**Six-rotor crop-spraying drone, 17 litre class**

**Who needs it**
- Spraying contractors and farm co-operatives, who buy through dealers.
- They treat small, wet or steep fields where a tractor does damage. They carry the drone in a pickup and refill it many times a day.

**What it must do**
- Carry 17 L (17 kg) of spray liquid.
- Hover for at least 8 minutes with a full tank.
- Give at least 1.7 times its loaded weight in thrust, for gusts and quick stops.
- Spray at least 3.5 L/min through flat-fan nozzles.
- Weigh no more than 45 kg at take-off.

**Handling**
- Ready to fly: no more than 2.7 m either way, over the propellers.
- Folded for transport: within 1.25 × 1.25 × 0.8 m, without tools.
- Tank and battery come out and go in by hand, without tools.
- Stands loaded on a 15° slope and survives hard field landings.

**Must fit**
- The battery that customers already own: 12 cells, 44.4 V, 22 Ah, 6.1 kg. Its hard case is 170 × 120 × 244 mm, with a 6 mm rib on each narrow side and a handle on top.

**Environment**
- Outdoors, 0 to 40 °C, in rain, pesticide and fertiliser. Rinsed daily and shaken on farm tracks.

**Business**
- 300 aircraft a year.
- Factory cost no more than US$5,000 without the battery. Where cost and a little weight conflict, cost wins.
- The maker is a small aircraft assembler. Its subcontractors cover casting, forging, composites, machining, sheet and tube work, plastics, rubber, printing and electronics.

---

**Weights and forces to design for**

I budget 22.7 kg with battery and empty tank, so 39.7 kg (389 N) at take-off. Each rotor is sized for 70 N in hover and 134 N at full speed. Six give 420 N, enough for 42.8 kg, and 804 N. For a hard landing I take three times the loaded weight on two legs: 3 × 389 / 2 = 584 N each.

**Design decisions**

1. **Propellers of 30 inches (762 mm).**
   - Hover takes 2.4 N m at 2,900 rpm, or 729 W per shaft and about 5.1 kW from the battery. Using 80% of 977 Wh gives 9.2 minutes.
   - 24-inch propellers need about 25% more power, and 7.4 minutes is too short.
   - With 34-inch ones the layout grows to 2.75 m, over the limit.
   - The nearest rotors stand 834 mm apart at the height of their tips, so these clear by 72 mm.

2. **The tank drops through the frame.**
   - A tank wholly on the deck, on the same 336 × 200 mm footprint, would top 800 mm.
   - One slung below would be about 300 mm deep and could not drop out through the 160 mm left under it.
   - So a wide upper part rests on the deck and a narrow lower part hangs through it. The battery stands in its own well behind.
   - With the other masses balanced, the centre of gravity lies about 17 mm ahead of centre when full and 23 mm behind when empty. The rotors trim this.

3. **Two flat plates, 40 mm apart.**
   - They need no moulds at 300 a year. Two box rails stiffen the waist beside the openings.
   - Carbon plates would be lighter. The cost aim decides for 2 mm 7075 aluminium.

4. **Two ways of folding.**
   - A side rotor sits 624 mm from its hinge, and the hinge is only 484 mm above ground, so side arms cannot fold down. They fold 116° alongside the frame.
   - Their pins lean 10°, so the front arm passes over the rear one. Both snap into an acetal cradle.
   - The nose and tail rotors sit only 393 mm out, and those arms fold down.

5. **A threaded sleeve locks each arm.**
   - Full thrust bends a side hinge with 134 × 0.624 = 84 N m. A pin alone would rattle.
   - The sleeve's cone wedges the root's channel onto the arm's tongue, 47 mm beyond the pins. The two share the moment as a pair of forces of about 1.8 kN.
   - The carbon tube is 35 × 31 mm. At its rivet holes it sees about 48 MPa, even if it carries the moment without the socket inside it.

6. **Direct-drive motors.**
   - The 81 × 20 mm stator class gives 3.5 N m continuously and 5.5 N m at peak. Hover needs 2.4 and full speed 4.6.
   - At 100 rpm/V it would reach 4,440 rpm unloaded, against the 4,000 needed, so a low battery leaves little margin.
   - Two 12 × 24 × 6 mm bearings carry the rotor. The speed controller sits under the motor, in a finned box in the downwash.

7. **Folding blades in glass-filled nylon.**
   - A blade of about 68 g, centred 165 mm out, pulls 0.068 × 419² × 0.165 = 1.97 kN at 4,000 rpm.
   - The 108 mm² beside its brass bush then carries 18 MPa. Bending by thrust, the notch and fatigue are not in that sum; they must be worked out, and blades spun beyond full speed, before release. Each pivot post is held at both ends.

8. **Ten nozzles on five forks.**
   - At 0.4 L/min each they give 4.0 L/min, from a 5 L/min pump. They hang under the nose and side rotors, so the downwash carries the spray.
   - That meets the rate, so the tail arm stays bare.

9. **Splayed tube legs.**
   - A 16° splay gives a 541 mm track.
   - The side force on a leg is 584 × sin 16° = 161 N. At the socket's mouth, 410 mm up the leg, this makes 66 N m and, with the axial load, about 180 MPa in 20 × 1.5 mm 6061 tube. That ignores any help from the crossbar. At 43 kg it is about 197 MPa; 6061-T6 yields at 240 MPa or more.

10. **Avionics and power board above the deck, under gasketed covers.**
    - Of the electrics, only leads lie between the plates. That space is rinsed and drained through two windows.
    - Hover draws 5,100 / 44.4 = 115 A through a 250 A anti-spark plug. Full thrust draws about 300 A, which the plug stands for 30 s at a time.
    - Each motor feed passes an 80 A fuse on the distribution board, because a shorted arm lead could otherwise catch fire. Full thrust takes 300 / 6 = 50 A through each.
    - Arm leads cross each hinge on its axis and have two loose turns in the tube, so folding does not pull them.
    - Liquid runs in 10 mm hose to the filter and pump, 8 mm to flowmeter and manifold, and 6 mm along the arms.

**How the pieces are made**

- Plates, covers of the controller boxes and propeller hub caps: laser-cut aluminium. Cradles, retainers, foam seals and rubber pads: laser-cut too.
- Rails, legs, skids, braces, crossbar and boom stems: sawn stock, drilled.
- Pod clamps: one extruded section, because 1,800 a year repay a die.
- Arm roots, sockets, sleeves, boom feet and motor parts: turned, then milled or drilled where needed.
- Controller housings, root clamps and propeller hubs: milled.
- Blades, forks, leg tees, lenses, hose bands and bay covers: injection moulded, with draft on the deep walls.
- Tank: rotationally moulded, because its tool is cheap for 300 hollow pieces.
- Battery tray: laser-cut and bent. Battery guides: printed. Circuit boards: made to order in FR4.
- Bought: carbon tubes, stators and magnet rings, bearings, speed controllers, fuses, avionics, pump, nozzles, fittings and fasteners.

**Order of assembly and service**

1. Fit rails, standoffs, battery tray and clamped arm roots to the lower plate. Lay draw cords for the leads and bolt on the deck.
2. Fit gaskets, avionics and distribution board above; pump, flowmeter, manifold and camera below.
3. Join both leg frames by the crossbar and bolt them under the rails.
4. Pin the arms to their roots, fit the sleeves, then the bench-built motor pods, booms and hoses.
5. Plug in every lead in the bays, seal the grommets and fit the covers.
6. Lower in tank and battery, join their hose and plugs, and test with water.
7. Check the directions of rotation and unplug the battery. Only then fit the propellers; the battery is plugged in again last.

In service a rotor comes off once its motor is unscrewed from the controller box, the phase leads are parted from the controller and one circlip is out. A bay cover lifts off after four screws from below; its two antenna leads are then unplugged.

**Check against the brief**

Before release a motor fuse must be shown to break a shorted arm lead on a full battery, and landing on five rotors must be tested, because a blown fuse stops one. The remaining five cannot hold both level and heading, so the flight controller needs a mode that lets the aircraft turn.

- 17 L: met; the tank holds about 19 L to the brim.
- Hover of 8 minutes: 9.2 calculated; to be tested.
- Thrust of 1.7 times weight: 804 / 389 = 2.1 calculated, or 1.9 at 43 kg; to be tested, also with a low battery. At 43 kg, 1.7 takes 3,780 rpm, or 37.8 V before losses. Whether the customers' battery holds that at about 250 A must be worked out from its data; if not, the motors need a faster winding.
- 45 kg: 39.7 kg by budget. A heavier estimate, with the aluminium plates, gives 43 kg. To be weighed.
- 3.5 L/min: 4.0 by the nozzle rating; to be tested.
- 2.7 m open: met, 2.29 × 2.44 m.
- Folded size: estimated at 1.06 × 1.12 × 0.72 m with the blades laid together; to be tested.
- Folding without tools: met.
- Tank and battery by hand: met. The tank also needs its hose coupling and sensor plug undone, and the battery its power plug.
- 15° slope: met for tipping. Even with all the mass at 550 mm height, that needs atan(270 / 550) = 26°. Grip on wet grass is to be tested.
- Hard landing: legs calculated; the whole gear to be tested.
- Battery fit: met for the case, with 0.5 mm round it in its guides. Customers are still to be asked which connector their packs carry.
- Rain, chemicals, rinsing, farm tracks and 0 to 40 °C: to be tested. The motors are vented, not sealed; varnish for their windings has yet to be specified.
- 300 a year: the processes suit it.
- US$5,000: not costed; a priced parts list must settle it. Aluminium plates, sawn tubes, the extruded clamp and the rotationally moulded tank serve it.

**Trade-offs I accept**

- Each sleeve takes seven turns, and each side folds in a set order: rear arm part way, front arm home, then rear arm home.
- Tank and battery each have four thumb screws to slacken.
- Hinge friction is about 5 N m by estimate. A level nose arm weighs on its hinge with about 6 N m, so a hand must hold it until it is locked.
- The battery plug is the only hard isolator.
- The motor fuses are soldered, so a blown one means a new distribution board.

design.py (build123d, millimetres) builds the pieces and their assembly, and ends with product, the parts list, where each made piece names the folder of its shop programs. Its other words: bodies: what moves as one, the first standing still; joins: how the copies of a body hold; joints: a tree, each at 0 in the pose drawn; stops: copies that meet at the end of a range; followers: pushed along until they touch; cables: drawn only; order: each copy with the way it comes from, and how far; show: about six seconds of the product at work; limbs: a latch, tab or flap that bends as part of its piece; yearly: how many are made in a year; spec: the ratings, loads, sizes and flows of such a product; drives: what moves each axis; tools: tool points with their payload; balances: it walks, flies, swims or balances. Part 1 of 4:

FILE: design.py
"""Six-rotor crop sprayer, 17 litres: two-plate frame, six folding arms with power pods and spray booms, drop-in tank and battery."""
from functools import cache
from math import asin, atan2, cos, degrees, hypot, radians, sin, sqrt, tan

from build123d import *


UP = (Align.CENTER, Align.CENTER, Align.MIN)
DOWN = (Align.CENTER, Align.CENTER, Align.MAX)
BOTH = (-1, 1)
CLEAR = {3: 3.4, 4: 4.5, 5: 5.5}  # ISO 273 clearance holes
PITCH = {3: 0.5, 4: 0.7, 5: 0.8, 6: 1}
RIVET_D, RIVET_HOLE, RIVET_HEAD, LEAD_IN = 3.2, 3.3, 6.7, 0.5
STRETCH = 0.03  # of soft bands and sleeves

# Frame
FRAME_Z, FRAME_GAP, PLATE = 481, 40, 2
FLOOR_Z, ROOF_Z = FRAME_Z - FRAME_GAP / 2, FRAME_Z + FRAME_GAP / 2
BELLY_Z, DECK_Z = FLOOR_Z - PLATE, ROOF_Z + PLATE
BODY_HALF, BODY_CORNER, NOSE_HALF, NOSE_Y, BAY_Y, BODY_R = 166, 278, 42, 385, 172, 25
DECK_INSET = 6  # the upper plate lies inside the covers
RAIL_X, RAIL_W, RAIL_WALL, RAIL_HALF, RAIL_POST_Y = 143, 30, 1.5, 145, 135
SPACER_HOLE, RIVET_NUT_HOLE, CLINCH_HOLE = 8.2, 6, 5.4
SENSOR_NOTCH, BELLY_WINDOWS = (30, 20), [((0, 251), (176, 98)), ((0, -276), (130, 48))]
LOOM_HOLE, NOSE_LOOM, TAIL_LOOM, BELLY_LOOM = 25, (70, -268), (100, 255), (14, -186)  # an XT60 plug passes a grommet beside the leads that lie in it
DECK_LOOMS = [(s * x, y) for x, y in (NOSE_LOOM, TAIL_LOOM) for s in BOTH]
POSTS = [(s * x, y) for s in BOTH for x, y in ((62, -335), (62, 335), (60, 25))]
COVER_BOSSES = [(s * x, y) for s in BOTH for x, y in ((105, 283), (35, 190))]
ACCESS_HOLE = 9

# Arms: x runs outward from the hinge pin. The side hinges are rolled, so that a front arm folds back over the rear one; nose and tail fold down.
SWEEP, DIHEDRAL = 25, 2
SIDE_FOLD, SIDE_ROLL, END_FOLD, END_ROLL = 116, 10, 95, -90
SIDE_HINGE, END_HINGE, END_STUB, SIDE_REACH, END_REACH = (203, 247), 452, 25, 624, 393
TUBE_D, TUBE_BORE = 35, 31
CLAMP_X, CLAMP_T, CLAMP_W, CLAMP_BOLT, CLAMP_SLIT = (-66, -110), 12, 54, 21.5, 1.5
CLAMP_RISE = (CLAMP_X[0] - CLAMP_X[1]) / 2 * tan(radians(DIHEDRAL))
TAIL_D, TAIL_END, TAIL_PLAY, PEG_X, PEG_HOLE, ROOT_BORE = 32, -120, 0.04, CLAMP_X[1] - 0.6, 4.1, 28
COLLAR_D, JOINT_D, BARREL_X, ROOT_END, ROOT_FLAT = 35, 42, -32, 53, 17.5
WAY_D, BUSH_WALL, BUSH_L = 20, 1, 8  # an XT60 plug, 17 across its corners, passes every bush
TONGUE, TONGUE_D, TONGUE_R, FORK_PLAY, CHANNEL_R, CABLE_SLOT = 26, 32, 11, 0.1, 4, (11, 18)
PIN_D, PIN_L, PIN_THREAD, PIN_FLAT_Z, PIN_FLAT_W, HINGE_WASHER = 8, 10, (6, 6.5), 19, 26, (20, 8.4, 1)
HINGE_DISC, HINGE_DISCS = (16, 8.2, 0.9), 3  # DIN 2093 A, 1.25 high when free, stacked alternately under each pin's head
CONE_X, CONE_TAPER, SOCKET_X = (42, 62), 0.14, (57, 82)  # the sleeve's self-locking cone bears on the root alone
LOCK_D, LOCK_PITCH, LOCK_RELIEF, LOCK_TRAVEL = 39, 2, (36, 4), 14
LOCK_TAKE_UP = 2  # the sleeve is free to go on so far once its cone touches
SPIGOT_END, SOCKET_BORE, SOCKET_BORE_END = 132, 27, 60
SLEEVE_D, SLEEVE_END, GRIP_FLUTES, GRIP_FLUTE = 48, 103, 12, (12, 1.2, 34)
SLEEVE_CHAMBER, SLEEVE_LIP, LOCK_RING, LOCK_RING_X, LOCK_RING_GROOVE = (42, 78, 96), 35.6, 2, 99.5, (38.4, 2.7)
TUBE_RIVET_X = SLEEVE_END + LOCK_TRAVEL + RIVET_HEAD / 2
BAND_X, BAND_W, BAND_WALL, HOSE_D, HOSE_Z = (253, 409), 6, 2, 6, -29

# Power pod: origin where the motor's axis crosses the tube's
POD_X, POD_R, POD_HALF, FLANGE_Z, POD_TOP, EAR_HALF, EAR_Z, POD_SLIT = (-38, 42), 21, 26, 16, 21, 12, -30, 3
TUBE_END, EAR_X, PINCH_X, PINCH_Z, POD_RIVET_X, POD_GROOVE, POD_GROOVE_Y = 35, 31, (-24, 0, 24), -24.5, (-8, 8), 8, 19
MOTOR_HOLES = [(sx * 21, sy * 21.5) for sx in BOTH for sy in BOTH]
FOOT_HOLES, FOOT_TAP = [(-18, -6.5), (18, 6.5)], 7
WIRE_X, PHASE_X, PHASE_HOLE, PHASE_BORE, WIRE_D = 25, 27, 12.5, 9.7, 4.4  # three 12 AWG phase leads fill the bush
BOX_X, BOX_Z, BOX_WALL, BOX_ROOF, BOX_R, BOX_PILLAR = (-68, 38), (22, 41), 2, 2.5, 5, 4.5
FIN_X, FIN_TOP, FIN_SLOT, FIN_SLOTS, BOX_NOTCH = -48, 44.8, 4, (-16, -8, 0, 8, 16), (14, 1.2, 3)
DRAIN_DEPTH = 1
LENS_D, LENS_L, LENS_SPIGOT, LENS_WALL, LAMP_D, LAMP_SEAT, BOARD_T = 34, 20, 6, 2, 30.8, -2, 1.6

# Motor
MOTOR_D, BASE_FOOT_D, BASE_CONE_Z, BASE_FLOOR, BASE_RIM, BASE_TOP = 88, 70, 47, 47.5, 51, 73
BASE_VENTS, BASE_VENT_D, BASE_VENT_R = 24, 5, 38.5
STATOR_D, STATOR_BORE, STATOR_Z, STATOR_SLOTS, MAGNETS = 81, 36, (53, 73), 36, 42
RING_Z, RING_BORE, AIR_GAP = (52, 76.5), 85, 0.4
BEARING, BEARING_Z, LIP_D = (12, 24, 6), (45, 65.5), 20.5  # 6901
SHAFT_END, SHAFT_HEAD, SHAFT_BORE, SHAFT_BORE_END, PRESS = 42.5, (16, 2), 6, 78, 0.04
CLIP_GROOVE = (11.5, 1.1)  # DIN 471 for 12 mm
BELL_TOP, BELL_UNDER, BELL_SPIGOT, BELL_HUB, BELL_NOSE = 81, 78, 73.5, (36, 73.5), (15.5, 72.1)
BELL_VENTS, BELL_VENT_W, BELL_VENT_R, BELL_VENT_Z = 12, 10, 29, 77.5

# Propeller, 30 x 11 inches: 70 N at 2900 rpm and 2.4 N m in a loaded hover, 134 N at 4000 rpm and 4.6 N m
PIVOT_X, PIVOT_D, HUB_T, HUB_END_R, BLOCK, BLOCK_R, CAP_T = 30, 10, 3, 12, (29, 28), 3, 3
HUB_HOLES = [(sx * 10.5, sy * 9) for sx in BOTH for sy in BOTH]
WASHER_T, ROOT_T, ROOT_R, HEEL_X, NECK_X = 1, 6, 15, -14.7, 20
PIVOT_PLAY, PIVOT_FILLET, BLADE_BUSH_D = 0.04, 0.5, 12
BLADE_DISC, BLADE_DISC_H = (20, 10.2, 0.5), 0.7  # DIN 2093 C, 1.15 high when free
HUB_H = HUB_T + ROOT_T + 2 * WASHER_T + BLADE_DISC_H
HUB_TOP = HUB_H + CAP_T
BLADE_Z = BELL_TOP + HUB_T + WASHER_T + ROOT_T / 2
BLADE_ROWS = [  # x, trailing edge, leading edge, pitch angle, thickness, edge land, rise, camber
    (NECK_X, -ROOT_R, ROOT_R, 0, ROOT_T, ROOT_T, 0, 0), (39, -16, 15.5, 5, 5.7, 4.2, 0, 0.6), (57, -20, 17, 12, 5.4, 2.2, 0, 1.7),
    (78, -31, 23, 15.5, 5, 1.3, 0, 3), (102, -35, 25, 15.5, 4.8, 1.1, 0, 3.4), (130, -34, 25, 14, 4.5, 1.1, 0.5, 3.4),
    (165, -30, 23, 12.5, 4.1, 1.1, 2, 3.1), (200, -27, 21, 11, 3.7, 1.1, 4, 2.8), (240, -23.5, 19, 9.5, 3.3, 1.1, 7, 2.5),
    (280, -19.5, 16.5, 8.5, 2.8, 1.1, 11, 2.1), (314, -16, 12.5, 7.5, 2.3, 1.1, 15, 1.6), (337, -13.5, 7, 7, 1.8, 1.1, 18, 1.1), (351, -12, -1, 7, 1.4, 1.1, 20, 0.5)]
CHORD_SHARES, CHORD_SWELL, CHORD_ARCH = (0, 0.06, 0.16, 0.32, 0.55, 0.8, 1), (0, 0.5, 0.85, 1, 0.85, 0.45, 0), (0, 0.28, 0.64, 0.96, 0.94, 0.56, 0)  # aerofoil
BLOCK_CORNER = (BLOCK[0] / 2 - BLOCK_R - PIVOT_X, BLOCK[1] / 2 - BLOCK_R)
BLADE_FOLD = round(degrees(atan2(BLOCK_CORNER[1], BLOCK_CORNER[0]) - asin((ROOT_R + BLOCK_R) / hypot(*BLOCK_CORNER))), 1)

# Spray boom
FOOT_D, FOOT_T, FOOT_COLLAR, FOOT_NECK, FOOT_L, FOOT_FLOOR, FOOT_SET_Z = 48, 4, (29, 14), 22, 44, 2, -9.5
STEM_D, STEM_WALL, STEM_INDEX, FORK_Z = 18, 1.5, 3, -155
FORK_HUB, FORK_SEAT, FORK_BOLT_Z, FORK_W, FORK_WALL, FORK_BLEND = (25, -10, 20), -7, 12, 15, 2.5, 1.5
NOZZLE_X, NOZZLE_BOSS, NOZZLE_THREAD, NOZZLE_STUD = 108, (16, -36, -14), (10, 1), 28
FORK_UNDER = [(16, FORK_HUB[1]), (18, -16), (41, -21), (49, -18), (90, -27), (97, NOZZLE_BOSS[1]), (130, NOZZLE_BOSS[1])]
FORK_BACK = [(0, 7), (NOZZLE_X, -16)]
STEM_L = EAR_Z - FOOT_FLOOR - FORK_Z - FORK_SEAT
TEE_Y, TEE_Z, TEE_LEG = 19, 22.5, 18

# Covers
COVER_WALL, SKIRT_Z, COVER_DRAFT, COVER_BLEND = 2, 462, 3, 1.5
CROWN_ROWS = [(505, 2.3, 2.3), (517, 6, 3.4), (526, 17, 4.8), (532, 36, 7), (535, 53, 9.5), (536, 64, 11)]  # z, inset of sides and nose, inset of the back
HUMP_ROWS = [(508, 80, 322, 31, 379, 182), (525, 67, 322, 28, 376, 184), (539, 52, 322, 24, 369, 187), (549, 38, 320, 18, 355, 193), (554, 24, 312, 12, 334, 203)]
HORN, HORN_ROWS = (96, 212), [(25, 515), (22, 556), (17.5, 572), (14.5, 575), (13, 596)]
BOSS_D, BOSS_PILOT, BOSS_BLEND, LEAD_NOTCH = 7.5, 2.8, 1, (30, 19)
GASKET_T, GASKET_GAP, GASKET_INSET, GASKET_W = 4, 2.7, 2.8, 9
LEAD_SEAL_T, LEAD_SEAL_SQUEEZE, MAIN_LEAD_D, MAIN_LEAD_PITCH, MAIN_LEAD_Z = 8, 1.2, 11.5, 14, DECK_Z + 11.5

# Tank and battery
TANK_Y, TANK_WALL, TANK_BLEND, PAD = -70, 3, 4, (24, 20, 4)
SHOULDER_Z, SHOULDER_R, TANK_TOP, TANK_UPPER, TANK_R = DECK_Z + PAD[2], 3, 652, (336, 200), 30
TANK_LOWER, TANK_SIDE_Z, TANK_KEEL_Z, TANK_LOWER_R, FLUTE = (248, 150), 204, 188, 16, (60, 4)
HANDLE, HANDLE_SECTION = [(-62, 630), (-32, 701), (116, 701), (147, 626)], (32, 22, 8)
NECK_TOP, NECK_TILT, NECK_D, NECK_L, NECK_THREAD = (-134, 697), 25, 82, 85, 14
SUMP_D, SUMP_Z, SUMP_HOLE, SENSOR_Z, SENSOR_D = 46, 170, 20, 231, 18
DIMPLE_AT, DIMPLE_R, DIMPLE_DEPTH = (95, 226), 9, 2
CAP_PITCH, RIDGE, RIDGE_START, CAP_PLAY = 5, (3.4, 1.4, 1.7), -11, 1.1  # moulded thread of neck and sump: root, crest, height
GROOVE_Z, GROOVE_DEPTH = (BELLY_Z - 7, 467), 6  # for the retainers, with 1 of play under them
PAD_Y, RETAINER, RETAINER_REACH, RETAINER_PITCH, RETAINER_TRAVEL, TANK_RETAINER_Y = (-119, -5), (34, 76, 6), 23, 60, 7, -30
BATTERY, BATTERY_R, BATTERY_Y, BATTERY_Z, BATTERY_RIB = (170, 120, 244), 10, 104, 326.5, 6
TRAY_T, TRAY_HALF, TRAY_W, TRAY_POST_X, TRAY_FLANGE, TRAY_WINDOW, TRAY_DRAIN = 2, 92, 100, 109, 118, (64, 92), (100, 40)
TRAY_PAD, TRAY_FLOOR_Z = (70, 36), BATTERY_Z - PAD[2] + 0.8  # the retainers press the battery into four pads
GUIDE_PLAY, GUIDE_FLARE, GUIDE_ANGLE, GUIDE_H, GUIDE_WALL, GUIDE_SCREW = 0.5, 6, 30, 12, 7.3, (98, 51)
GUIDE_SCREWS = [(s * GUIDE_SCREW[0], BATTERY_Y + t * GUIDE_SCREW[1]) for t in BOTH for s in BOTH]
TRAY_POSTS = [(s * TRAY_POST_X, BATTERY_Y + t * RETAINER_PITCH / 2) for s in BOTH for t in BOTH]

# Landing gear: z of a leg runs up its axis from the belly
LEG_Y, SPLAY, LEG_D, LEG_WALL, SKID_Z, SKID_HALF = 95, 16, 20, 1.5, 15, 305
LEG_L = (BELLY_Z - SKID_Z) / cos(radians(SPLAY))
LEG_SOCKET_D, LEG_SOCKET_L, LEG_SEAT, LEG_CROSS, LEG_BOLT_Y, LEG_TAP = 30, 52, 20, 38, 8, 13
TEE_D, TEE_RUN, TEE_BRANCH, TEE_SEAT, TEE_SCREW = 27, 44, 40, 13, 28
BRACE_AT = 324
CROSSBAR_HALF, CROSSBAR_Z = RAIL_X + BRACE_AT * sin(radians(SPLAY)), BELLY_Z - BRACE_AT * cos(radians(SPLAY))
SKID_FOOT_L = 170
CRADLE_AT, CRADLE_R, CRADLE_T, CRADLE_TIP = (201, 445), 29, 10, 214
CRADLE_Y = -LEG_Y - LEG_SOCKET_D / 2 - CRADLE_T / 2
SEAT_R, CLIP_WALLS, CLIP_LIP, CLIP_RAMP, CRADLE_TAB = 18.8, (5, 6), 1, 25, (147, 10, 1.8)

# Units in and under the bays
POWER_BOARD, POWER_BOARD_Y, POWER_BOARD_Z, POWER_BOARD_T = (112, 92), 252, DECK_Z + 8, 2
POWER_BOARD_HOLES = [(sx * 50, sy * 40) for sx in BOTH for sy in BOTH]
MOTOR_SOCKETS = [(-41, 12), (41, -24), (41, -6), (41, 12), (-41, -6), (-41, -24)]  # in the order of the arms
AUX_SOCKETS = [(30, 34), (-30, 34)]  # power module, pump
BUS_BARS, BUS_BAR, BUS_POST, LUG_HEADINGS = [(0, -19), (0, 7)], (64, 16, 2), (12, 7), (-27, -40)  # minus, plus
FUSES, FUSE = [(13 * i - 32.5, 24) for i in range(6)], (11, 14, 6)  # in a row beside the plus bar
PUMP_AT, METER_AT, MANIFOLD_AT, CAMERA_AT, MAIN_SOCKET_AT = (-79, -200), (-10, -215), (52, -222), (100, -305), (130, 156)
FILTER_X, FILTER_D, FILTER_END, FILTER_TIES, SUCTION_D, OUTLET_HEADING = -143, 36, 34, (-9, 9), 10, 140
FILTER_Z = CROSSBAR_Z + (LEG_D + FILTER_D) / 2
PUMP_HOLES, METER_HOLES, MANIFOLD_HOLES, CAMERA_HOLES = [(0, -48), (0, 42)], [(0, -20), (0, 20)], [(0, 17), (29, 0)], [(-21, 0), (21, 0)]
UNDER_SCREWS = [(x + u, y + v) for (x, y), holes in ((PUMP_AT, PUMP_HOLES), (METER_AT, METER_HOLES), (MANIFOLD_AT, MANIFOLD_HOLES), (CAMERA_AT, CAMERA_HOLES)) for u, v in holes]
MAIN_SOCKET, PLUG_DEPTH, MAIN_SOCKET_HOLES = (44, 24, 30), 12, [(-16, 0), (16, 0)]
MAIN_SOCKET_SCREWS = [(MAIN_SOCKET_AT[0] + x, MAIN_SOCKET_AT[1] + y) for x, y in MAIN_SOCKET_HOLES]

# Name, hinge, heading, reach, hand (1 turns anticlockwise from above), heading of the blades, heading of the spray fork
ARMS = [("nose", (0, -END_HINGE), -90, END_REACH, 1, 0, 0),
        ("front right", (SIDE_HINGE[0], -SIDE_HINGE[1]), -SWEEP, SIDE_REACH, -1, 34, -SWEEP),
        ("rear right", SIDE_HINGE, SWEEP, SIDE_REACH, 1, 90, -SWEEP),
        ("tail", (0, END_HINGE), 90, END_REACH, -1, 70, None),
        ("rear left", (-SIDE_HINGE[0], SIDE_HINGE[1]), 180 - SWEEP, SIDE_REACH, 1, 78, SWEEP),
        ("front left", (-SIDE_HINGE[0], -SIDE_HINGE[1]), 180 + SWEEP, SIDE_REACH, -1, 14, SWEEP)]
ROLLS = [END_ROLL, SIDE_ROLL, 180 + SIDE_ROLL, END_ROLL, -SIDE_ROLL, 180 - SIDE_ROLL]
FOLDS, STUBS = [END_FOLD, SIDE_FOLD, SIDE_FOLD] * 2, [END_STUB, 0, 0] * 2
LEVELS = [Pos(*a[1], FRAME_Z) * Rot(0, 0, a[2]) * Pos(-stub, 0, 0) for a, stub in zip(ARMS, STUBS)]
HINGES = [level * Pos(0, 0, -sum(CLAMP_X) / 2 * tan(radians(DIHEDRAL))) * Rot(0, -DIHEDRAL, 0) * Pos(stub, 0, 0) for level, stub in zip(LEVELS, STUBS)]
KNUCKLES = [hinge * Rot(roll, 0, 0) for hinge, roll in zip(HINGES, ROLLS)]  # z is the pin, and the arm folds toward y
PODS = [hinge * Pos(a[3], 0, 0) for hinge, a in zip(HINGES, ARMS)]
ROTORS = [pod * Rot(0, 0, a[5] - a[2]) for pod, a in zip(PODS, ARMS)]
SPRAYING = [k for k, a in enumerate(ARMS) if a[6] is not None]  # the tail arm has no boom
BOOMS = [PODS[k] for k in SPRAYING]
FORKS = [PODS[k] * Pos(0, 0, FORK_Z) * Rot(0, 0, ARMS[k][6] - ARMS[k][2]) for k in SPRAYING]
CLAMP_BOLTS = [tuple((level * Pos(x, s * CLAMP_BOLT, 0)).position)[:2] for level in LEVELS for x in CLAMP_X for s in BOTH]
CLAMP_SCREWS, PEG_SCREWS = ([tuple((level * Pos(x, 0, 0)).position)[:2] for level in LEVELS] for x in CLAMP_X)
LEG_BOLTS = [(s * RAIL_X, t * LEG_Y + u * LEG_BOLT_Y) for s in BOTH for t in BOTH for u in BOTH]
RAIL_POSTS = [(s * RAIL_X, t * RAIL_POST_Y) for s in BOTH for t in BOTH]
TANK_THUMBS = [(s * RAIL_X, TANK_RETAINER_Y + t * RETAINER_PITCH / 2) for s in BOTH for t in BOTH]
COVER_SCREWS = [(x, s * y) for s in BOTH for x, y in COVER_BOSSES]
BOARD_POSTS = [(x, POWER_BOARD_Y + y) for x, y in POWER_BOARD_HOLES]


# ---------------------------------------------------------------- sketches that several pieces use

def outline(points, plane=Plane.XY):
    """A polygon on a plane; a third number rounds that corner."""
    with BuildSketch() as sketch:
        with BuildLine():
            Polyline(*[p[:2] for p in points], close=True)
        make_face()
        for p in points:
            if len(p) > 2:
                fillet(sketch.vertices().sort_by_distance((p[0], p[1], 0))[0], p[2])
    face = sketch.face()
    return plane * (face if face.normal_at().Z > 0 else -face)


def mirrored(half):
    """The corners of an outline that is symmetric about its second axis."""
    return [*half, *[(-p[0], *p[1:]) for p in half[::-1] if p[0]]]


def half_section(profile, axis="Z"):
    """The half section of a round piece, from (diameter, place along the axis)."""
    if axis == "X":
        return outline([(p[1], p[0] / 2, *p[2:]) for p in profile])
    return outline([(p[0] / 2, *p[1:]) for p in profile], Plane.XZ)


def turned(profile):
    with BuildPart() as piece:
        revolve(half_section(profile), Axis.Z)
    return piece.part


def make_ring(outside, bore, length):
    with BuildPart() as ring:
        Cylinder(outside / 2, length, align=UP)
        Cylinder(bore / 2, length, align=UP, mode=Mode.SUBTRACT)
    return ring.part


def body_plan(inset=0, back_inset=0):
    """Half width, corner, half width of the nose, nose and back of a bay, drawn in by inset."""
    cheek = atan2(NOSE_Y - BODY_CORNER, BODY_HALF - NOSE_HALF)
    return (BODY_HALF - inset, BODY_CORNER - inset * tan(radians(45) - cheek / 2), NOSE_HALF - inset * tan(cheek / 2), NOSE_Y - inset, BAY_Y + back_inset)


# ---------------------------------------------------------------- frame

def plate_outline(inset):
    half, corner, nose_half, nose, _ = body_plan(inset)
    waist = RAIL_X + RAIL_W / 2
    quarter = [(waist, RAIL_HALF - 20, 60), (half, BAY_Y - 4, 60), (half, corner, BODY_R), (nose_half, nose, BODY_R)]
    return outline(mirrored([*[(x, -y, r) for x, y, r in quarter[::-1]], *quarter]))


def plate_sketch(upper):
    with BuildSketch() as plate:
        add(plate_outline(DECK_INSET if upper else 0))
        with Locations((0, TANK_Y)):
            RectangleRounded(TANK_LOWER[0] + 3, TANK_LOWER[1] + 3, TANK_LOWER_R, mode=Mode.SUBTRACT)
        with Locations((0, TANK_Y - (TANK_LOWER[1] + 3) / 2)):  # the level sensor passes when the tank is lifted
            RectangleRounded(SENSOR_NOTCH[0], 2 * SENSOR_NOTCH[1], 4, mode=Mode.SUBTRACT)
        with Locations((0, BATTERY_Y)):
            RectangleRounded(2 * TRAY_HALF, BATTERY[1] + 2, 8, mode=Mode.SUBTRACT)
        with Locations(*CLAMP_BOLTS, *POSTS, *TRAY_POSTS, *RAIL_POSTS):
            Circle(CLEAR[4] / 2, mode=Mode.SUBTRACT)
        with Locations(*LEG_BOLTS):
            Circle(CLEAR[5] / 2, mode=Mode.SUBTRACT)
        with Locations(*COVER_SCREWS):
            Circle(2 if upper else ACCESS_HOLE / 2, mode=Mode.SUBTRACT)
        if upper:
            with Locations(*BOARD_POSTS):
                Circle(CLEAR[3] / 2, mode=Mode.SUBTRACT)
            with Locations(*MAIN_SOCKET_SCREWS):
                Circle(CLEAR[4] / 2, mode=Mode.SUBTRACT)
            with Locations(*GUIDE_SCREWS):
                Circle(2, mode=Mode.SUBTRACT)
            with Locations(*DECK_LOOMS):
                Circle(LOOM_HOLE / 2, mode=Mode.SUBTRACT)
        else:
            with Locations(*TANK_THUMBS):  # round the heads of the rivet nuts
                Circle(5, mode=Mode.SUBTRACT)
            with Locations(*CLAMP_SCREWS, *PEG_SCREWS):
                Circle(CLEAR[4] / 2, mode=Mode.SUBTRACT)
            with Locations(BELLY_LOOM):
                Circle(LOOM_HOLE / 2, mode=Mode.SUBTRACT)
            with Locations(*[(s * CRADLE_TAB[0], CRADLE_Y) for s in BOTH]):
                Rectangle(CRADLE_TAB[1] + 0.4, CRADLE_T + 1, mode=Mode.SUBTRACT)
            for centre, size in BELLY_WINDOWS:  # the room between the plates holds only leads; it drains and is rinsed through these
                with Locations(centre):
                    RectangleRounded(*size, 16, mode=Mode.SUBTRACT)
    return plate.sketch


def make_lower_plate():
    with BuildPart() as plate:
        extrude(plate_sketch(False), PLATE, dir=(0, 0, 1))
        with Locations(*UNDER_SCREWS):
            Hole(CLINCH_HOLE / 2)
    return plate.part


def make_upper_plate():
    with BuildPart() as plate:
        extrude(plate_sketch(True), PLATE, dir=(0, 0, 1))
    return plate.part


def make_side_rail():
    """The harness runs through it; spacers and standoffs stand in it, so that no screw crushes it"""
    with BuildPart() as rail:
        with BuildSketch(Plane.XZ):
            Rectangle(RAIL_W, FRAME_GAP)
            Rectangle(RAIL_W - 2 * RAIL_WALL, FRAME_GAP - 2 * RAIL_WALL, mode=Mode.SUBTRACT)
        extrude(amount=RAIL_HALF, both=True)
        with Locations(*[(0, y) for x, y in LEG_BOLTS + RAIL_POSTS if x > 0]):
            Hole(SPACER_HOLE / 2)
        with Locations(*[(0, y) for x, y in TANK_THUMBS if x > 0]):
            Cylinder(RIVET_NUT_HOLE / 2, FRAME_GAP, align=DOWN, mode=Mode.SUBTRACT)
    return rail.part


def make_edge_trim():
    """On the rail's inner wall, where the harness turns round its end"""
    with BuildPart() as trim:
        extrude(outline(mirrored([(RAIL_WALL / 2 + 1.2, -4), (RAIL_WALL / 2 + 1.2, 1.5, 1.5)])), FRAME_GAP / 2 - 2, both=True)
        Box(RAIL_WALL, 10, FRAME_GAP, align=(Align.CENTER, Align.MAX, Align.CENTER), mode=Mode.SUBTRACT)
    return trim.part


CLAMP_BORE = Pos(0, 0, CLAMP_RISE) * Rot(0, 90 - DIHEDRAL, 0)


def make_root_clamp():
    """Bored off centre at the dihedral: the inner clamp of a pair is the outer one turned over. A screw from below holds each on the lower plate"""
    mouth = [(TAIL_D, CLAMP_T / 2 - 1), (TAIL_D + 4, CLAMP_T / 2 + 1), (0, CLAMP_T / 2 + 1)]
    with BuildPart() as clamp:
        Box(CLAMP_T, CLAMP_W, FRAME_GAP)
        with Locations(CLAMP_BORE):
            add(turned([*mouth, *[(d, -z) for d, z in mouth[::-1]]]), mode=Mode.SUBTRACT)
        with Locations((0, CLAMP_W / 2, 0)):
            Box(CLAMP_T, CLAMP_W, CLAMP_SLIT, mode=Mode.SUBTRACT)
        with Locations(*[(0, s * CLAMP_BOLT) for s in BOTH]):
            Hole(CLEAR[4] / 2)
        Hole(4 / 2)
    return clamp.part


def bay_section(z, plan, radius, wall):
    half, corner, nose_half, nose, back = plan
    return outline(mirrored([(half, back, 8 - wall), (half, corner, radius - wall), (nose_half, nose, radius - wall)]), Plane.XY.offset(z))


def normals(rows):
    """The outward normal (across, up) at each row of (z, inset)."""
    steps = [(b[0] - a[0], b[1] - a[1]) for a, b in zip([rows[0], *rows[:-1]], [*rows[1:], rows[-1]])]
    return [(dz / hypot(dz, di), di / hypot(dz, di)) for dz, di in steps]


@cache
def cover_form(wall=0):
    """The cover as a solid, or with wall the room inside it: skirt, crown, the hump over the middle arm and two antenna horns."""
    lean = [(1, 0), *normals(CROWN_ROWS)[1:-1], (0, 1)]
    crown = [bay_section(z - wall * up, body_plan(inset + wall * out, back + wall), BODY_R, wall) for (z, inset, back), (out, up) in zip(CROWN_ROWS, lean)]
    lean = [*normals([(r[0], -r[1]) for r in HUMP_ROWS])[:-1], (0.3, 1)]
    hump = [bay_section(z - wall * up, (half - wall * out, corner - wall / 2, nose_half - wall / 2, nose - wall, back + wall), 16, wall)
            for (z, half, corner, nose_half, nose, back), (out, up) in zip(HUMP_ROWS, lean)]
    horn = [(2 * (r - wall), z - wall * (0.6 if 560 < z < 580 else 0)) for r, z in HORN_ROWS[:-1]]
    top = HORN_ROWS[-1]
    step = [(*horn[-2], COVER_BLEND + COVER_WALL - wall), (*horn[-1], COVER_BLEND + wall)]
    horn = [(0, horn[0][1]), *horn[:-2], *step, (2 * (top[0] - wall), top[1] - wall, 4 - wall), (0, top[1] - wall)]
    with BuildPart() as form:
        loft([bay_section(SKIRT_Z, body_plan(wall, wall), BODY_R, wall), crown[0]], ruled=True)
        loft(crown)
        loft(hump)
        fillet(form.edges(Select.NEW), COVER_BLEND + wall)
        with Locations(*[(s * HORN[0], HORN[1]) for s in BOTH]):
            add(turned(horn))
        fillet(form.edges(Select.NEW), COVER_BLEND + wall)
    return form.part


def lead_notch(foot, over=0):
    w, h = LEAD_NOTCH
    return outline(mirrored([(w / 2 + 1 + over, foot), (w / 2 + over, DECK_Z + h + over, 6 + over)]))


@cache
def cover_notches():
    """Open toward the rim: three for the arm roots, one for the deck and one for the battery leads."""
    slope, top, half = tan(radians(COVER_DRAFT)), FRAME_Z + 2, COLLAR_D / 2 + 1.5
    arch = mirrored([(half + 40 * slope, top - 40), (half - half * slope, top + half, half - 3)])
    deck = BODY_HALF - DECK_INSET + 0.5
    with BuildPart() as notches:
        for level in LEVELS[2:5]:
            x, y, _ = (level * Pos(CLAMP_X[0] + 5, 0, 0)).position
            way = Plane(level).x_dir
            extrude(outline(arch, Plane((x, y, 0), x_dir=Vector(0, 0, 1).cross(way), z_dir=way)), 45)
        back = Plane.XZ.offset(-BAY_Y + 5)
        extrude(outline(mirrored([(deck + 2, SKIRT_Z - 5), (deck - 0.5, DECK_Z + GASKET_GAP)]), back), -16)
        extrude(back * Pos(MAIN_SOCKET_AT[0], 0) * lead_notch(DECK_Z), 16, dir=(0, 1, 0))
    return notches.part


@cache
def cover_room():
    """The room under the cover, round four screw bosses that are blended into the roof."""
    with BuildPart() as room:
        add(cover_form(COVER_WALL))
        for x, y in COVER_BOSSES:
            with Locations((x, y, DECK_Z)):
                Cone(BOSS_D / 2 - 0.3, BOSS_D / 2 + 0.3, 50, align=UP, mode=Mode.SUBTRACT)
                fillet(room.edges(Select.NEW), BOSS_BLEND)
                Cone(BOSS_PILOT / 2 + 0.1, BOSS_PILOT / 2 - 0.1, 16, align=UP)
    return room.part


def make_cover():
    with BuildPart() as cover:
        add(cover_form())
        add(cover_room(), mode=Mode.SUBTRACT)
        add(cover_notches(), mode=Mode.SUBTRACT)
    return cover.part


def make_cover_gasket():
    """Closed ring on the deck: the skirt wipes over its rim, and the back wall stands on it"""
    with BuildPart() as gasket:
        extrude(bay_section(0, body_plan(GASKET_INSET), BODY_R - 4, -4), GASKET_T)
        extrude(bay_section(0, body_plan(GASKET_INSET + GASKET_W, GASKET_W), BODY_R - 4, 4), GASKET_T, mode=Mode.SUBTRACT)
        with Locations(*CLAMP_BOLTS):
            Hole(4)
    return gasket.part


def make_lead_seal(leads=BOTH):
    """Fills the cover's notch round the battery leads; the one in the nose has no holes"""
    with BuildPart() as seal:
        with BuildSketch():
            add(lead_notch(DECK_Z + GASKET_T, LEAD_SEAL_SQUEEZE))
            for s in leads:
                with Locations((s * MAIN_LEAD_PITCH / 2, MAIN_LEAD_Z)):
                    Circle(MAIN_LEAD_D * (1 - STRETCH) / 2, mode=Mode.SUBTRACT)
        extrude(amount=LEAD_SEAL_T)
    return seal.part


def tray_side():
    """Middle line of the tray's section, from the flange's edge to the corner of the floor."""
    top, low, side = BELLY_Z - TRAY_T / 2, TRAY_FLOOR_Z - TRAY_T / 2, TRAY_HALF + TRAY_T / 2
    return [(TRAY_FLANGE, top), (side, top), (side, low)]


def make_battery_tray():
    """Hangs under the lower plate"""
    (edge, top), (side, _), (_, low) = tray_side()
    t = TRAY_T / 2
    outer = [(edge, top - t), (side + t, top - t, TRAY_T), (side + t, low - t, 2 * TRAY_T)]
    inner = [(edge, top + t), (side - t, top + t, 2 * TRAY_T), (side - t, low + t, TRAY_T)]
    with BuildPart() as tray:
        extrude(outline([*mirrored(outer), *mirrored(inner)[::-1]], Plane.XZ), TRAY_W / 2, both=True)
        with BuildSketch(Plane.YZ):
            with Locations((0, (top + low) / 2)):
                RectangleRounded(*TRAY_WINDOW, 12)
        extrude(amount=edge, both=True, mode=Mode.SUBTRACT)
        with BuildSketch(Plane.XY.offset(low)):
            RectangleRounded(*TRAY_DRAIN, 12)
        extrude(amount=TRAY_T, both=True, mode=Mode.SUBTRACT)
        with Locations(*[(x, y - BATTERY_Y, top) for x, y in TRAY_POSTS]):
            Cylinder(CLEAR[4] / 2, 2 * TRAY_T, mode=Mode.SUBTRACT)
    return tray.part


def make_battery_guide():
    """Half of the funnel round the battery's well"""
    w, d = (size + 2 * GUIDE_PLAY for size in BATTERY[:2])
    throat = GUIDE_H - GUIDE_FLARE / tan(radians(GUIDE_ANGLE))
    with BuildPart() as guide:
        extrude(outline(mirrored([(GUIDE_SCREW[0] + 4.5, GUIDE_SCREW[1] - 6, 3), (GUIDE_SCREW[0] + 4.5, d / 2 + GUIDE_WALL, 12)])), GUIDE_H)
        for z, flare in ((0, 0), (throat, 0), (GUIDE_H, GUIDE_FLARE)):
            with BuildSketch(Plane.XY.offset(z)):
                RectangleRounded(w + 2 * flare, d + 2 * flare, BATTERY_R + flare)
        loft(ruled=True, mode=Mode.SUBTRACT)
        with Locations(*[(s * GUIDE_SCREW[0], GUIDE_SCREW[1]) for s in BOTH]):
            Hole(BOSS_PILOT / 2)
    return guide.part


def make_retainer():
    """Reaches into the tank's groove, or over the battery's rib, and slides clear on its two slackened thumb screws"""
    with BuildPart() as retainer:
        with BuildSketch():
            with Locations((RETAINER[0] / 2 - RETAINER_REACH, 0)):
                RectangleRounded(*RETAINER[:2], 5)
            with Locations(*[(-RETAINER_TRAVEL / 2, s * RETAINER_PITCH / 2) for s in BOTH]):
                SlotOverall(RETAINER_TRAVEL + 4.1, CLEAR[4], mode=Mode.SUBTRACT)
        extrude(amount=RETAINER[2])
    return retainer.part


def make_rubber_pad():
    with BuildPart() as pad:
        with BuildSketch():
            RectangleRounded(*PAD[:2], 4)
        extrude(amount=PAD[2])
    return pad.part


# ---------------------------------------------------------------- tank

NECK = Pos(NECK_TOP[0], 0, NECK_TOP[1]) * Rot(0, -NECK_TILT, 0)
SUMP = Pos(0, 0, SUMP_Z) * Rot(180, 0, 0)


def neck_thread(d, halves=range(3), play=0):
    """The ridge on a neck whose mouth is z = 0, in half turns; with play, the cap's groove, which bears on the flank away from the mouth."""
    root, crest, high = RIDGE
    r = d / 2
    bearing = [(r - (0.2 if play else 1), -root / 2), (r, -root / 2), (r + high, -crest / 2), (r + high + play, -crest / 2)]
    section = dict.fromkeys([*[(x, z - play / 20) for x, z in bearing], *[(x, play - z) for x, z in bearing[::-1]]])
    with BuildPart() as half_turn:
        sweep(outline(list(section), Plane.XZ), Edge.make_helix(CAP_PITCH, CAP_PITCH / 2, r), is_frenet=True)
    return [Pos(0, 0, RIDGE_START + k * CAP_PITCH / 2) * Rot(0, 0, 180 * k) * half_turn.part for k in halves]


@cache
def tank_form(wall=0):
    """The can as a solid, or with wall the room inside it."""
    half = TANK_LOWER[0] / 2
    with BuildPart() as upper:
        with Locations((0, 0, SHOULDER_Z + wall)):
            Box(TANK_UPPER[0] - 2 * wall, TANK_UPPER[1] - 2 * wall, TANK_TOP - SHOULDER_Z - 2 * wall, align=UP)
        fillet([e for e in upper.edges() if e.center().Z > SHOULDER_Z + 10], TANK_R - wall)
        fillet(upper.edges().group_by(Axis.Z)[0], 8 - wall)
    with BuildPart() as lower:
        extrude(outline(mirrored([(half - wall, SHOULDER_Z + 20), (half - wall, TANK_SIDE_Z + wall), (40, TANK_KEEL_Z + wall, 100 - wall)]), Plane.XZ), TANK_LOWER[1] / 2 - wall, both=True)
        fillet([e for e in lower.edges() if e.center().Z < SHOULDER_Z and (abs(e.center().Y) > 1 or abs(e.center().X) > half - 10)], TANK_LOWER_R - wall)
        for s in BOTH:
            deep, low, high = half - GROOVE_DEPTH - wall, GROOVE_Z[0] - wall, GROOVE_Z[1] + wall
            extrude(outline([(s * (half + 5), low), (s * deep, low, 1.5 + wall), (s * deep, high, 1.5 + wall), (s * (half + 5), high)], Plane.XZ), TANK_LOWER[1], both=True, mode=Mode.SUBTRACT)
            face, wide = TANK_LOWER[1] / 2 - wall, FLUTE[0] / 2 + wall / 4
            flute = mirrored([(wide + 2 * FLUTE[1], s * (face + FLUTE[1])), (wide - 2 * FLUTE[1], s * (face - FLUTE[1]), 10 + wall)])
            extrude(outline(flute), TANK_TOP, mode=Mode.SUBTRACT)
            with Locations((s * DIMPLE_AT[0], DIMPLE_DEPTH - DIMPLE_R - TANK_LOWER[1] / 2, DIMPLE_AT[1])):
                Sphere(DIMPLE_R + wall, mode=Mode.SUBTRACT)
    with BuildPart() as handle:
        with BuildLine(Plane.XZ) as spine:
            FilletPolyline(*HANDLE, radius=22)
        with BuildSketch(Plane(spine.line @ 0, x_dir=(0, 1, 0), z_dir=spine.line % 0)):
            RectangleRounded(HANDLE_SECTION[0] - 2 * wall, HANDLE_SECTION[1] - 2 * wall, HANDLE_SECTION[2] - wall)
        sweep(path=spine.line)
        add(upper.part)
        fillet(handle.edges(Select.NEW), TANK_BLEND + wall)
    with BuildPart() as form:
        add(upper.part)
        with Locations(NECK * Pos(0, 0, -wall)):
            Cylinder(NECK_D / 2 - wall, NECK_L, align=DOWN)
        fillet(form.edges(Select.NEW), TANK_BLEND + wall)
        add(handle.part)
        add(lower.part)
        fillet(form.edges(Select.NEW), SHOULDER_R + wall)
        with Locations((0, 0, SUMP_Z + wall)):
            Cylinder(SUMP_D / 2 - wall, 35, align=UP)
        if not wall:
            add([mouth * ridge for mouth, d in ((NECK, NECK_D), (SUMP, SUMP_D)) for ridge in neck_thread(d)])
    return form.part


def make_tank():
    with BuildPart() as tank:
        add(tank_form())
        add(tank_form(TANK_WALL), mode=Mode.SUBTRACT)
        with Locations(NECK):
            Cylinder(NECK_D / 2 - TANK_WALL - 2, 4 * TANK_WALL, mode=Mode.SUBTRACT)
        with Locations((0, 0, SUMP_Z)):
            Cylinder(SUMP_HOLE / 2, 4 * TANK_WALL, mode=Mode.SUBTRACT)
        with Locations((0, FLUTE[1] - TANK_LOWER[1] / 2, SENSOR_Z)):
            Cylinder(SENSOR_D / 2, 4 * TANK_WALL, rotation=(90, 0, 0), mode=Mode.SUBTRACT)
    return tank.part


# ---------------------------------------------------------------- landing gear

LEG_SOCKET_STOCK = 5
LEG_SOCKET = [(LEG_SOCKET_D - 1, -LEG_SOCKET_L), (LEG_SOCKET_D, 0.5 - LEG_SOCKET_L), (LEG_SOCKET_D, LEG_SOCKET_STOCK)]
LEG_SOCKET_BORE = [(LEG_D + 1.1, -LEG_SOCKET_L), (LEG_D + 0.1, 0.5 - LEG_SOCKET_L), (LEG_D + 0.1, -LEG_SEAT)]
LEG_SOCKET_FACE = Rot(0, SPLAY, 0)


def make_leg_socket():
    with BuildPart() as socket:
        revolve(half_section([*LEG_SOCKET, (0, LEG_SOCKET_STOCK), (0, -LEG_SEAT), *LEG_SOCKET_BORE[::-1]]), Axis.Z)
        with Locations(LEG_SOCKET_FACE):
            Box(60, 60, 20, align=UP, mode=Mode.SUBTRACT)
            with Locations(*[(0, s * LEG_BOLT_Y) for s in BOTH]):
                Hole(5 / 2, LEG_TAP)
                Hole((5 - PITCH[5]) / 2, LEG_TAP + 2)
        with Locations((0, 0, -LEG_CROSS)):
            Cylinder(CLEAR[4] / 2, 2 * LEG_SOCKET_D, rotation=(90, 0, 0), mode=Mode.SUBTRACT)
    return socket.part


def leg_tube(start, end, bolts):
    """A length of 20 mm tube along z, drilled across for bolts at (z, angle, size)."""
    with BuildPart() as tube:
        with BuildSketch(Plane.XY.offset(start)):
            Circle(LEG_D / 2)
            Circle(LEG_D / 2 - LEG_WALL, mode=Mode.SUBTRACT)
        extrude(amount=end - start)
        for z, angle, d in bolts:
            with Locations(Pos(0, 0, z) * Rot(0, 0, angle) * Rot(0, 90, 0)):
                Cylinder(CLEAR[d] / 2, 2 * LEG_D, mode=Mode.SUBTRACT)
    return tube.part


LEG_TUBE = (TEE_SEAT - LEG_L, -LEG_SEAT, [(-BRACE_AT, 0, 3), (TEE_SCREW - LEG_L, 0, 3), (-LEG_CROSS, 90, 4)])
SKID_TUBE = (-SKID_HALF, SKID_HALF, [(s * LEG_Y, 0, 3) for s in BOTH])
BRACE_TUBE = (TEE_SEAT - LEG_Y, LEG_Y - TEE_SEAT, [*[(s * (LEG_Y - TEE_SCREW), 0, 3) for s in BOTH], (0, 90 - SPLAY, 3)])
CROSSBAR_TUBE = (TEE_SEAT - CROSSBAR_HALF, CROSSBAR_HALF - TEE_SEAT, [(s * (CROSSBAR_HALF - TEE_SCREW), 0, 3) for s in BOTH])


def make_leg():
    return leg_tube(*LEG_TUBE)


def make_skid():
    return leg_tube(*SKID_TUBE)


def make_brace():
    return leg_tube(*BRACE_TUBE)


def make_crossbar():
    return leg_tube(*CROSSBAR_TUBE)


TEE_BORE = (LEG_D + 0.1, LEG_D + 0.6)  # drafted
TEE_PAD, TEE_THROAT = TEE_D / 2 - 0.5, 18.6


def tee_cores():
    """The rooms for the tubes: both ends of the run, along z, and the branch, along y, with a shoulder for its tube."""
    narrow, wide = (d / 2 for d in TEE_BORE)
    run = [Solid.make_cone(narrow, wide, TEE_RUN / 2, way) for way in (Plane.XY, Plane.XY.reverse())]
    with BuildPart() as branch:
        with Locations(Rot(-90, 0, 0)):
            add(turned([(0, 0), (TEE_THROAT - 0.3, 0), (TEE_THROAT, TEE_SEAT), (TEE_BORE[0], TEE_SEAT), (TEE_BORE[1], TEE_BRANCH), (0, TEE_BRANCH)]))
        add(run, mode=Mode.SUBTRACT)
    return [*run, branch.part]


def make_leg_tee():
    with BuildPart() as tee:
        Cylinder(TEE_D / 2, TEE_RUN)
        Cylinder(TEE_D / 2 - 0.3, TEE_BRANCH, rotation=(-90, 0, 0), align=UP)
        Box(2 * TEE_PAD, 3 * TEE_BRANCH, 2 * TEE_RUN, mode=Mode.INTERSECT)
        with Locations(*[Plane((0, y, 0), z_dir=(s, 0, 0)) for y in (0, TEE_SCREW) for s in BOTH]):
            Cone(5.5, 4.5, TEE_PAD, align=UP)
            Cone(CLEAR[3] / 2 - 0.2, CLEAR[3] / 2 + 0.1, TEE_PAD, align=UP, mode=Mode.SUBTRACT)
        add(tee_cores(), mode=Mode.SUBTRACT)
    return tee.part


def cradle_seat(k):
    """Where folded arm k crosses the cradle, across x and z."""
    arm = Plane(KNUCKLES[k] * Rot(0, 0, SIDE_FOLD))
    spot = arm.origin + arm.x_dir * ((CRADLE_Y - arm.origin.Y) / arm.x_dir.Y)
    return spot.X, spot.Z


CRADLE_CLIPS = [(cradle_seat(k), wall, s) for k, wall, s in zip((2, 1), CLIP_WALLS, BOTH)]  # under the rear arm, over the front arm

def cradle_finger(wall, s):
    """Springs round a seat from its back to a lip past its crown, and ends in a ramp. s: -1 under the tube, 1 over it."""
    lip = Vector(0, TUBE_D / 2 - CLIP_LIP)
    lip += (sqrt(SEAT_R ** 2 - lip.Y ** 2), 0)
    tip, outside = lip + Vector(9, 0).rotate(Axis.Z, CLIP_RAMP), SEAT_R + wall
    with BuildSketch() as finger:
        with BuildLine():
            RadiusArc((-SEAT_R, 0), (lip.X, s * lip.Y), s * SEAT_R)
            Polyline((lip.X, s * lip.Y), (tip.X, s * tip.Y), (tip.X, s * (tip.Y + 2)), (0, s * outside))
            RadiusArc((0, s * outside), (-outside, 0), -s * outside)
            Line((-outside, 0), (-SEAT_R, 0))
        make_face()
    face = finger.face()
    return face if face.normal_at().Z > 0 else -face


CRADLE_BOLT = (RAIL_X + LEG_CROSS * sin(radians(SPLAY)), BELLY_Z - LEG_CROSS * cos(radians(SPLAY)))


def make_side_cradle():
    """Both folded arms of a side snap into it. It hangs on the front leg's cross bolt, with a tab in the lower plate."""
    # The upper finger stands behind the front arm
    x, z = CRADLE_BOLT
    ((low_x, low_z), _, _), ((high_x, high_z), high_wall, _) = CRADLE_CLIPS
    tab_x, tab_w, tab_h = CRADLE_TAB
    edge, shelf = RAIL_X + RAIL_W / 2 + 1, high_z - SEAT_R
    with BuildPart() as cradle:
        with BuildSketch():
            add(outline([(x - 16, BELLY_Z), (x - 8, z - 8, 6), (x + 9, z - 8, 6), (x + 10, low_z), (low_x - SEAT_R, low_z), (low_x - SEAT_R, low_z + 8), CRADLE_AT,
                         (CRADLE_TIP, shelf - 4), (CRADLE_TIP, shelf), (high_x, shelf), (high_x, high_z), (high_x - SEAT_R - high_wall, high_z), (edge, shelf - 4, 10), (edge, BELLY_Z)]))
            with Locations((tab_x, BELLY_Z)):
                Rectangle(tab_w, 2 * tab_h)
            with Locations(CRADLE_AT):
                Circle(CRADLE_R, mode=Mode.SUBTRACT)
            add(outline([(low_x - SEAT_R, low_z + 8), (CRADLE_AT[0] - CRADLE_R, CRADLE_AT[1] + 2), (x + 10, low_z)]))
            with Locations((high_x, high_z)):
                Circle(SEAT_R, mode=Mode.SUBTRACT)
            for seat, wall, s in CRADLE_CLIPS:
                with Locations(seat):
                    add(cradle_finger(wall, s))
            with Locations((x, z)):
                Circle(CLEAR[4] / 2, mode=Mode.SUBTRACT)
        extrude(amount=CRADLE_T)
    return cradle.part


# ---------------------------------------------------------------- folding joint

# The socket's tongue lies in a channel of the root. The sleeve wedges the channel's end onto the tongue, so that pins and cone, 47 apart, share the bending.

def cone(x):
    return (JOINT_D - CONE_TAPER * (x - CONE_X[0]), x)


RELIEF_X, THREAD_X, LUG_Z = CONE_X[1] - LOCK_TAKE_UP, CONE_X[1] + LOCK_RELIEF[1], (TONGUE + FORK_PLAY) / 2 - HINGE_WASHER[2]
ROOT_HEAD = [(cone(ROOT_END)[0] - 1, ROOT_END), cone(ROOT_END - LEAD_IN), cone(CONE_X[0]), (JOINT_D, BARREL_X + 3.5)]
SOCKET_SPIGOT = [(TUBE_BORE - 2, SPIGOT_END), (TUBE_BORE - 0.1, SPIGOT_END - 1), (TUBE_BORE - 0.1, SOCKET_X[1]), (LOCK_D - 3, SOCKET_X[1]), (LOCK_D, SOCKET_X[1] - 1.5)]
SLEEVE_OUT = [(SLEEVE_D - 1, CONE_X[0]), (SLEEVE_D, CONE_X[0] + 0.5), (SLEEVE_D, SLEEVE_END - 2), (SLEEVE_D - 4, SLEEVE_END)]
SLEEVE_IN = [(JOINT_D + 1, CONE_X[0]), cone(CONE_X[0] + LEAD_IN), cone(CONE_X[1])]


def root_tail(stub):
    end, shoulder = TAIL_END - stub, CLAMP_X[0] + CLAMP_T / 2 + 0.7 - stub
    return [(TAIL_D - 1, end), (TAIL_D - TAIL_PLAY, end + LEAD_IN), (TAIL_D - TAIL_PLAY, shoulder), (COLLAR_D, shoulder), (COLLAR_D, BARREL_X), ROOT_HEAD[-1]]


def channel_end(fold):
    """The channel's end wall, on whose rim the folded tongue stops."""
    return (ROOT_FLAT * cos(radians(fold)) - TONGUE / 2) / sin(radians(fold))


def root_channel(fold):
    half, end = (TONGUE + FORK_PLAY) / 2, channel_end(fold)
    return outline([(end, -half, CHANNEL_R), (ROOT_END + 12, -half), (ROOT_END + 12, half), (end, half, CHANNEL_R)], Plane.XZ.offset(TONGUE / 2))


def make_arm_root(k):
    """The screw under the inner clamp enters the cross hole in the tail: it sets the roll of the hinge and keeps the root in."""
    tail, wall = root_tail(STUBS[k]), channel_end(FOLDS[k])
    way = [(0, ROOT_END), (0, wall + 1), (WAY_D, wall + 1), (WAY_D, wall - BUSH_L), (ROOT_BORE, wall - BUSH_L), (ROOT_BORE, tail[0][1])]
    with BuildPart() as root:
        revolve(half_section([*tail, *ROOT_HEAD[-2::-1], *way], "X"), Axis.X)
        with Locations((BARREL_X, ROOT_FLAT)):
            Box(ROOT_END - BARREL_X, JOINT_D, JOINT_D, align=(Align.MIN, Align.MIN, Align.CENTER), mode=Mode.SUBTRACT)
        extrude(root_channel(FOLDS[k]), JOINT_D, dir=(0, 1, 0), mode=Mode.SUBTRACT)
        with BuildSketch(Plane.XZ):  # seats of the disc springs
            with Locations(*[(0, s * (PIN_FLAT_Z + CHANNEL_R)) for s in BOTH]):
                SlotOverall(PIN_FLAT_W, 2 * CHANNEL_R)
        extrude(amount=JOINT_D, both=True, mode=Mode.SUBTRACT)
        Hole(PIN_D / 2)
        with Locations(Pos(PEG_X - STUBS[k], 0, 0) * Rot(-ROLLS[k], 0, 0)):
            Cylinder(PEG_HOLE / 2, JOINT_D, mode=Mode.SUBTRACT)
    return root.part


def tongue_outline():
    half = TONGUE / 2
    flank = [(-TONGUE_R, half, TONGUE_R), (SOCKET_X[0], half, CHANNEL_R), (SOCKET_X[0], TONGUE), (SOCKET_X[0] + 1, TONGUE)]
    return outline([*flank, *[(x, -y, *r) for x, y, *r in flank[::-1]]])


def make_arm_socket():
    outside = [(LOCK_D, THREAD_X), (LOCK_RELIEF[0], THREAD_X), (LOCK_RELIEF[0], RELIEF_X), (LOCK_D, RELIEF_X), (LOCK_D, SOCKET_X[0])]
    slot_w, slot_end = CABLE_SLOT
    with BuildPart() as socket:
        extrude(tongue_outline(), TONGUE / 2, both=True)
        Cylinder(TONGUE_D / 2, 2 * SOCKET_X[0], rotation=(0, 90, 0), mode=Mode.INTERSECT)
        revolve(half_section([*SOCKET_SPIGOT, *outside, (0, SOCKET_X[0]), (0, SOCKET_BORE_END), (SOCKET_BORE, SOCKET_BORE_END), (SOCKET_BORE, SPIGOT_END)], "X"), Axis.X)
        with Locations((slot_end, 0)):  # the leads cross the hinge on its axis, between the two pins
            Box(JOINT_D, JOINT_D, slot_w, align=(Align.MAX, Align.CENTER, Align.CENTER), mode=Mode.SUBTRACT)
        with Locations((slot_end - 2, 0)):
            Cylinder(WAY_D / 2, SOCKET_BORE_END, rotation=(0, 90, 0), align=UP, mode=Mode.SUBTRACT)
        with Locations(*[(0, 0, s * (LUG_Z + 5)) for s in BOTH]):  # seats of the friction washers
            Box(2 * TONGUE_R, JOINT_D, 10, mode=Mode.SUBTRACT)
        Hole(PIN_THREAD[0] / 2)
        with Locations((TUBE_RIVET_X, 0)):
            Hole(RIVET_HOLE / 2)
    return socket.part


def make_lock_sleeve():
    """Never leaves the socket's thread: two rivet heads stop it. An O-ring in its tail brakes it on the tube. Cone and thread are anodised, and run in silicone grease with PTFE."""
    (chamber, near, far), (groove, width), (cutter, depth, length) = SLEEVE_CHAMBER, LOCK_RING_GROOVE, GRIP_FLUTE
    ring = [(SLEEVE_LIP, LOCK_RING_X + width / 2), (groove, LOCK_RING_X + width / 2), (groove, LOCK_RING_X - width / 2), (SLEEVE_LIP, LOCK_RING_X - width / 2)]
    inside = [(SLEEVE_LIP, SLEEVE_END), *ring, (SLEEVE_LIP, far), (chamber, far), (chamber, near), (LOCK_D, near), (LOCK_D, CONE_X[1]), *SLEEVE_IN[::-1]]
    with BuildPart() as sleeve:
        revolve(half_section([*SLEEVE_OUT, *inside], "X"), Axis.X)
        with BuildSketch(Plane.YZ.offset(SLEEVE_END)):
            with PolarLocations((SLEEVE_D + cutter) / 2 - depth, GRIP_FLUTES):
                Circle(cutter / 2)
        extrude(amount=-length, mode=Mode.SUBTRACT)
    return sleeve.part


def make_arm_tube(k):
    """Its rivet holes clock the pod to the hinge; the leads rise through the notch in its end."""
    reach = ARMS[k][3]
    with BuildPart() as tube:
        with BuildSketch(Plane.YZ.offset(SOCKET_X[1])):
            Circle(TUBE_D / 2)
            Circle(TUBE_BORE / 2, mode=Mode.SUBTRACT)
        extrude(amount=reach + TUBE_END - SOCKET_X[1])
        with Locations(Pos(TUBE_RIVET_X, 0, 0) * Rot(ROLLS[k], 0, 0), *[Pos(reach + x, 0, 0) * Rot(90, 0, 0) for x in POD_RIVET_X]):
            Cylinder(RIVET_HOLE / 2, 2 * TUBE_D, mode=Mode.SUBTRACT)
        with BuildSketch():
            with Locations((reach + WIRE_X + WAY_D / 2, 0)):
                SlotCenterToCenter(WAY_D, WAY_D + 1)
        extrude(amount=TUBE_D, mode=Mode.SUBTRACT)
    return tube.part


def make_cable_bush(hole, length):
    """Soft liner, a little larger than its hole."""
    return make_ring(hole + 0.3, hole - 2 * BUSH_WALL, length)


def make_hose_band():
    with BuildPart() as band:
        with BuildSketch() as flat:
            Circle(TUBE_D / 2 + BAND_WALL)
            with Locations((0, HOSE_Z)):
                Circle(HOSE_D / 2 + BAND_WALL + 0.25)
                Rectangle(3, -HOSE_Z, align=(Align.CENTER, Align.MIN))
                Circle(HOSE_D / 2 + 0.25, mode=Mode.SUBTRACT)
            with Locations((0, TUBE_D / 2 + BAND_WALL)):
                RectangleRounded(7, 4, 1.5)  # pull tab
            Circle(TUBE_D * (1 - STRETCH) / 2, mode=Mode.SUBTRACT)
        extrude(amount=BAND_W / 2, both=True)
    return band.part


# ---------------------------------------------------------------- power pod

def pod_section(bore):
    """The extruded section, across y and z."""
    with BuildSketch() as section:
        Circle(POD_R)
        add(outline(mirrored([(POD_HALF, POD_TOP), (POD_HALF, FLANGE_Z), (POD_R - 3.5, FLANGE_Z), (POD_R - 3.5, 0), (EAR_HALF, 0), (EAR_HALF, EAR_Z, 1.5)])))
        Circle(bore / 2, mode=Mode.SUBTRACT)
    return section.sketch


def make_pod_clamp():
    with BuildPart() as clamp:
        extrude(Plane.YZ.offset(POD_X[0]) * pod_section(TUBE_D), POD_X[1] - POD_X[0], dir=(1, 0, 0))
        chamfer(clamp.edges().filter_by(GeomType.CIRCLE).filter_by(lambda e: e.is_closed).sort_by(Axis.X)[0], LEAD_IN)
        Box(200, POD_SLIT, -2 * EAR_Z, align=DOWN, mode=Mode.SUBTRACT)
        with Locations(*[(s * (EAR_X + 10), 0, -POD_R) for s in BOTH]):
            Box(20, 2 * POD_R, POD_R, align=DOWN, mode=Mode.SUBTRACT)
        with Locations(*[(x, 0) for x in POD_RIVET_X]):
            Cylinder(RIVET_HOLE / 2, 2 * POD_HALF, rotation=(90, 0, 0), mode=Mode.SUBTRACT)
        with BuildSketch(Plane.XY.offset(FLANGE_Z)):  # grooves for the heads of the motor screws
            with Locations(*[(x, (POD_GROOVE_Y + 10) * (1 if y > 0 else -1)) for x, y in MOTOR_HOLES]):
                SlotCenterToCenter(20, POD_GROOVE, rotation=90)
        extrude(amount=2 * EAR_Z, mode=Mode.SUBTRACT)
        with Locations(*[(x, y, POD_TOP) for x, y in MOTOR_HOLES]):
            Hole(CLEAR[4] / 2, POD_TOP - FLANGE_Z)
        with Locations((WIRE_X, 0, POD_TOP)):
            Hole(WAY_D / 2, POD_TOP)
        with Locations(*[(x, y, EAR_Z) for x, y in FOOT_HOLES]):
            Cylinder(4 / 2, FOOT_TAP, align=UP, mode=Mode.SUBTRACT)
            Cylinder((4 - PITCH[4]) / 2, FOOT_TAP + 2, align=UP, mode=Mode.SUBTRACT)
        with Locations(*[Plane((x, 0, PINCH_Z), z_dir=(0, 1, 0)) for x in PINCH_X]):
            Cylinder(3 / 2, EAR_HALF, align=UP, mode=Mode.SUBTRACT)
            Cylinder(CLEAR[3] / 2, EAR_HALF, align=DOWN, mode=Mode.SUBTRACT)
    return clamp.part


def box_outline(inset=0):
    return outline([(x, s * (POD_HALF - inset), BOX_R - inset / 2) for x, s in ((BOX_X[0] + inset, -1), (BOX_X[1] - inset, -1), (BOX_X[1] - inset, 1), (BOX_X[0] + inset, 1))])


def box_pocket():
    """The room for the speed controller, with a pillar at each motor screw"""
    wall, (x0, x1) = POD_HALF - BOX_WALL, (BOX_X[0] + BOX_WALL, BOX_X[1] - BOX_WALL)
    px, py = MOTOR_HOLES[-1]
    near, r = py - BOX_PILLAR, 4.5
    side = [(x0, wall, r), (-px - 11, wall, r), (-px - 4, near, 3), (-px + 4, near, 3), (-px + 11, wall, r), (px - 11, wall, r), (px - 4, near, 3), (x1, near, r)]
    return outline([*side, *[(x, -y, q) for x, y, q in side[::-1]]])


BOX_NOTCHES = [(x, (POD_HALF + POD_GROOVE / 2 - BOX_NOTCH[1]) * (1 if y > 0 else -1)) for x, y in MOTOR_HOLES]
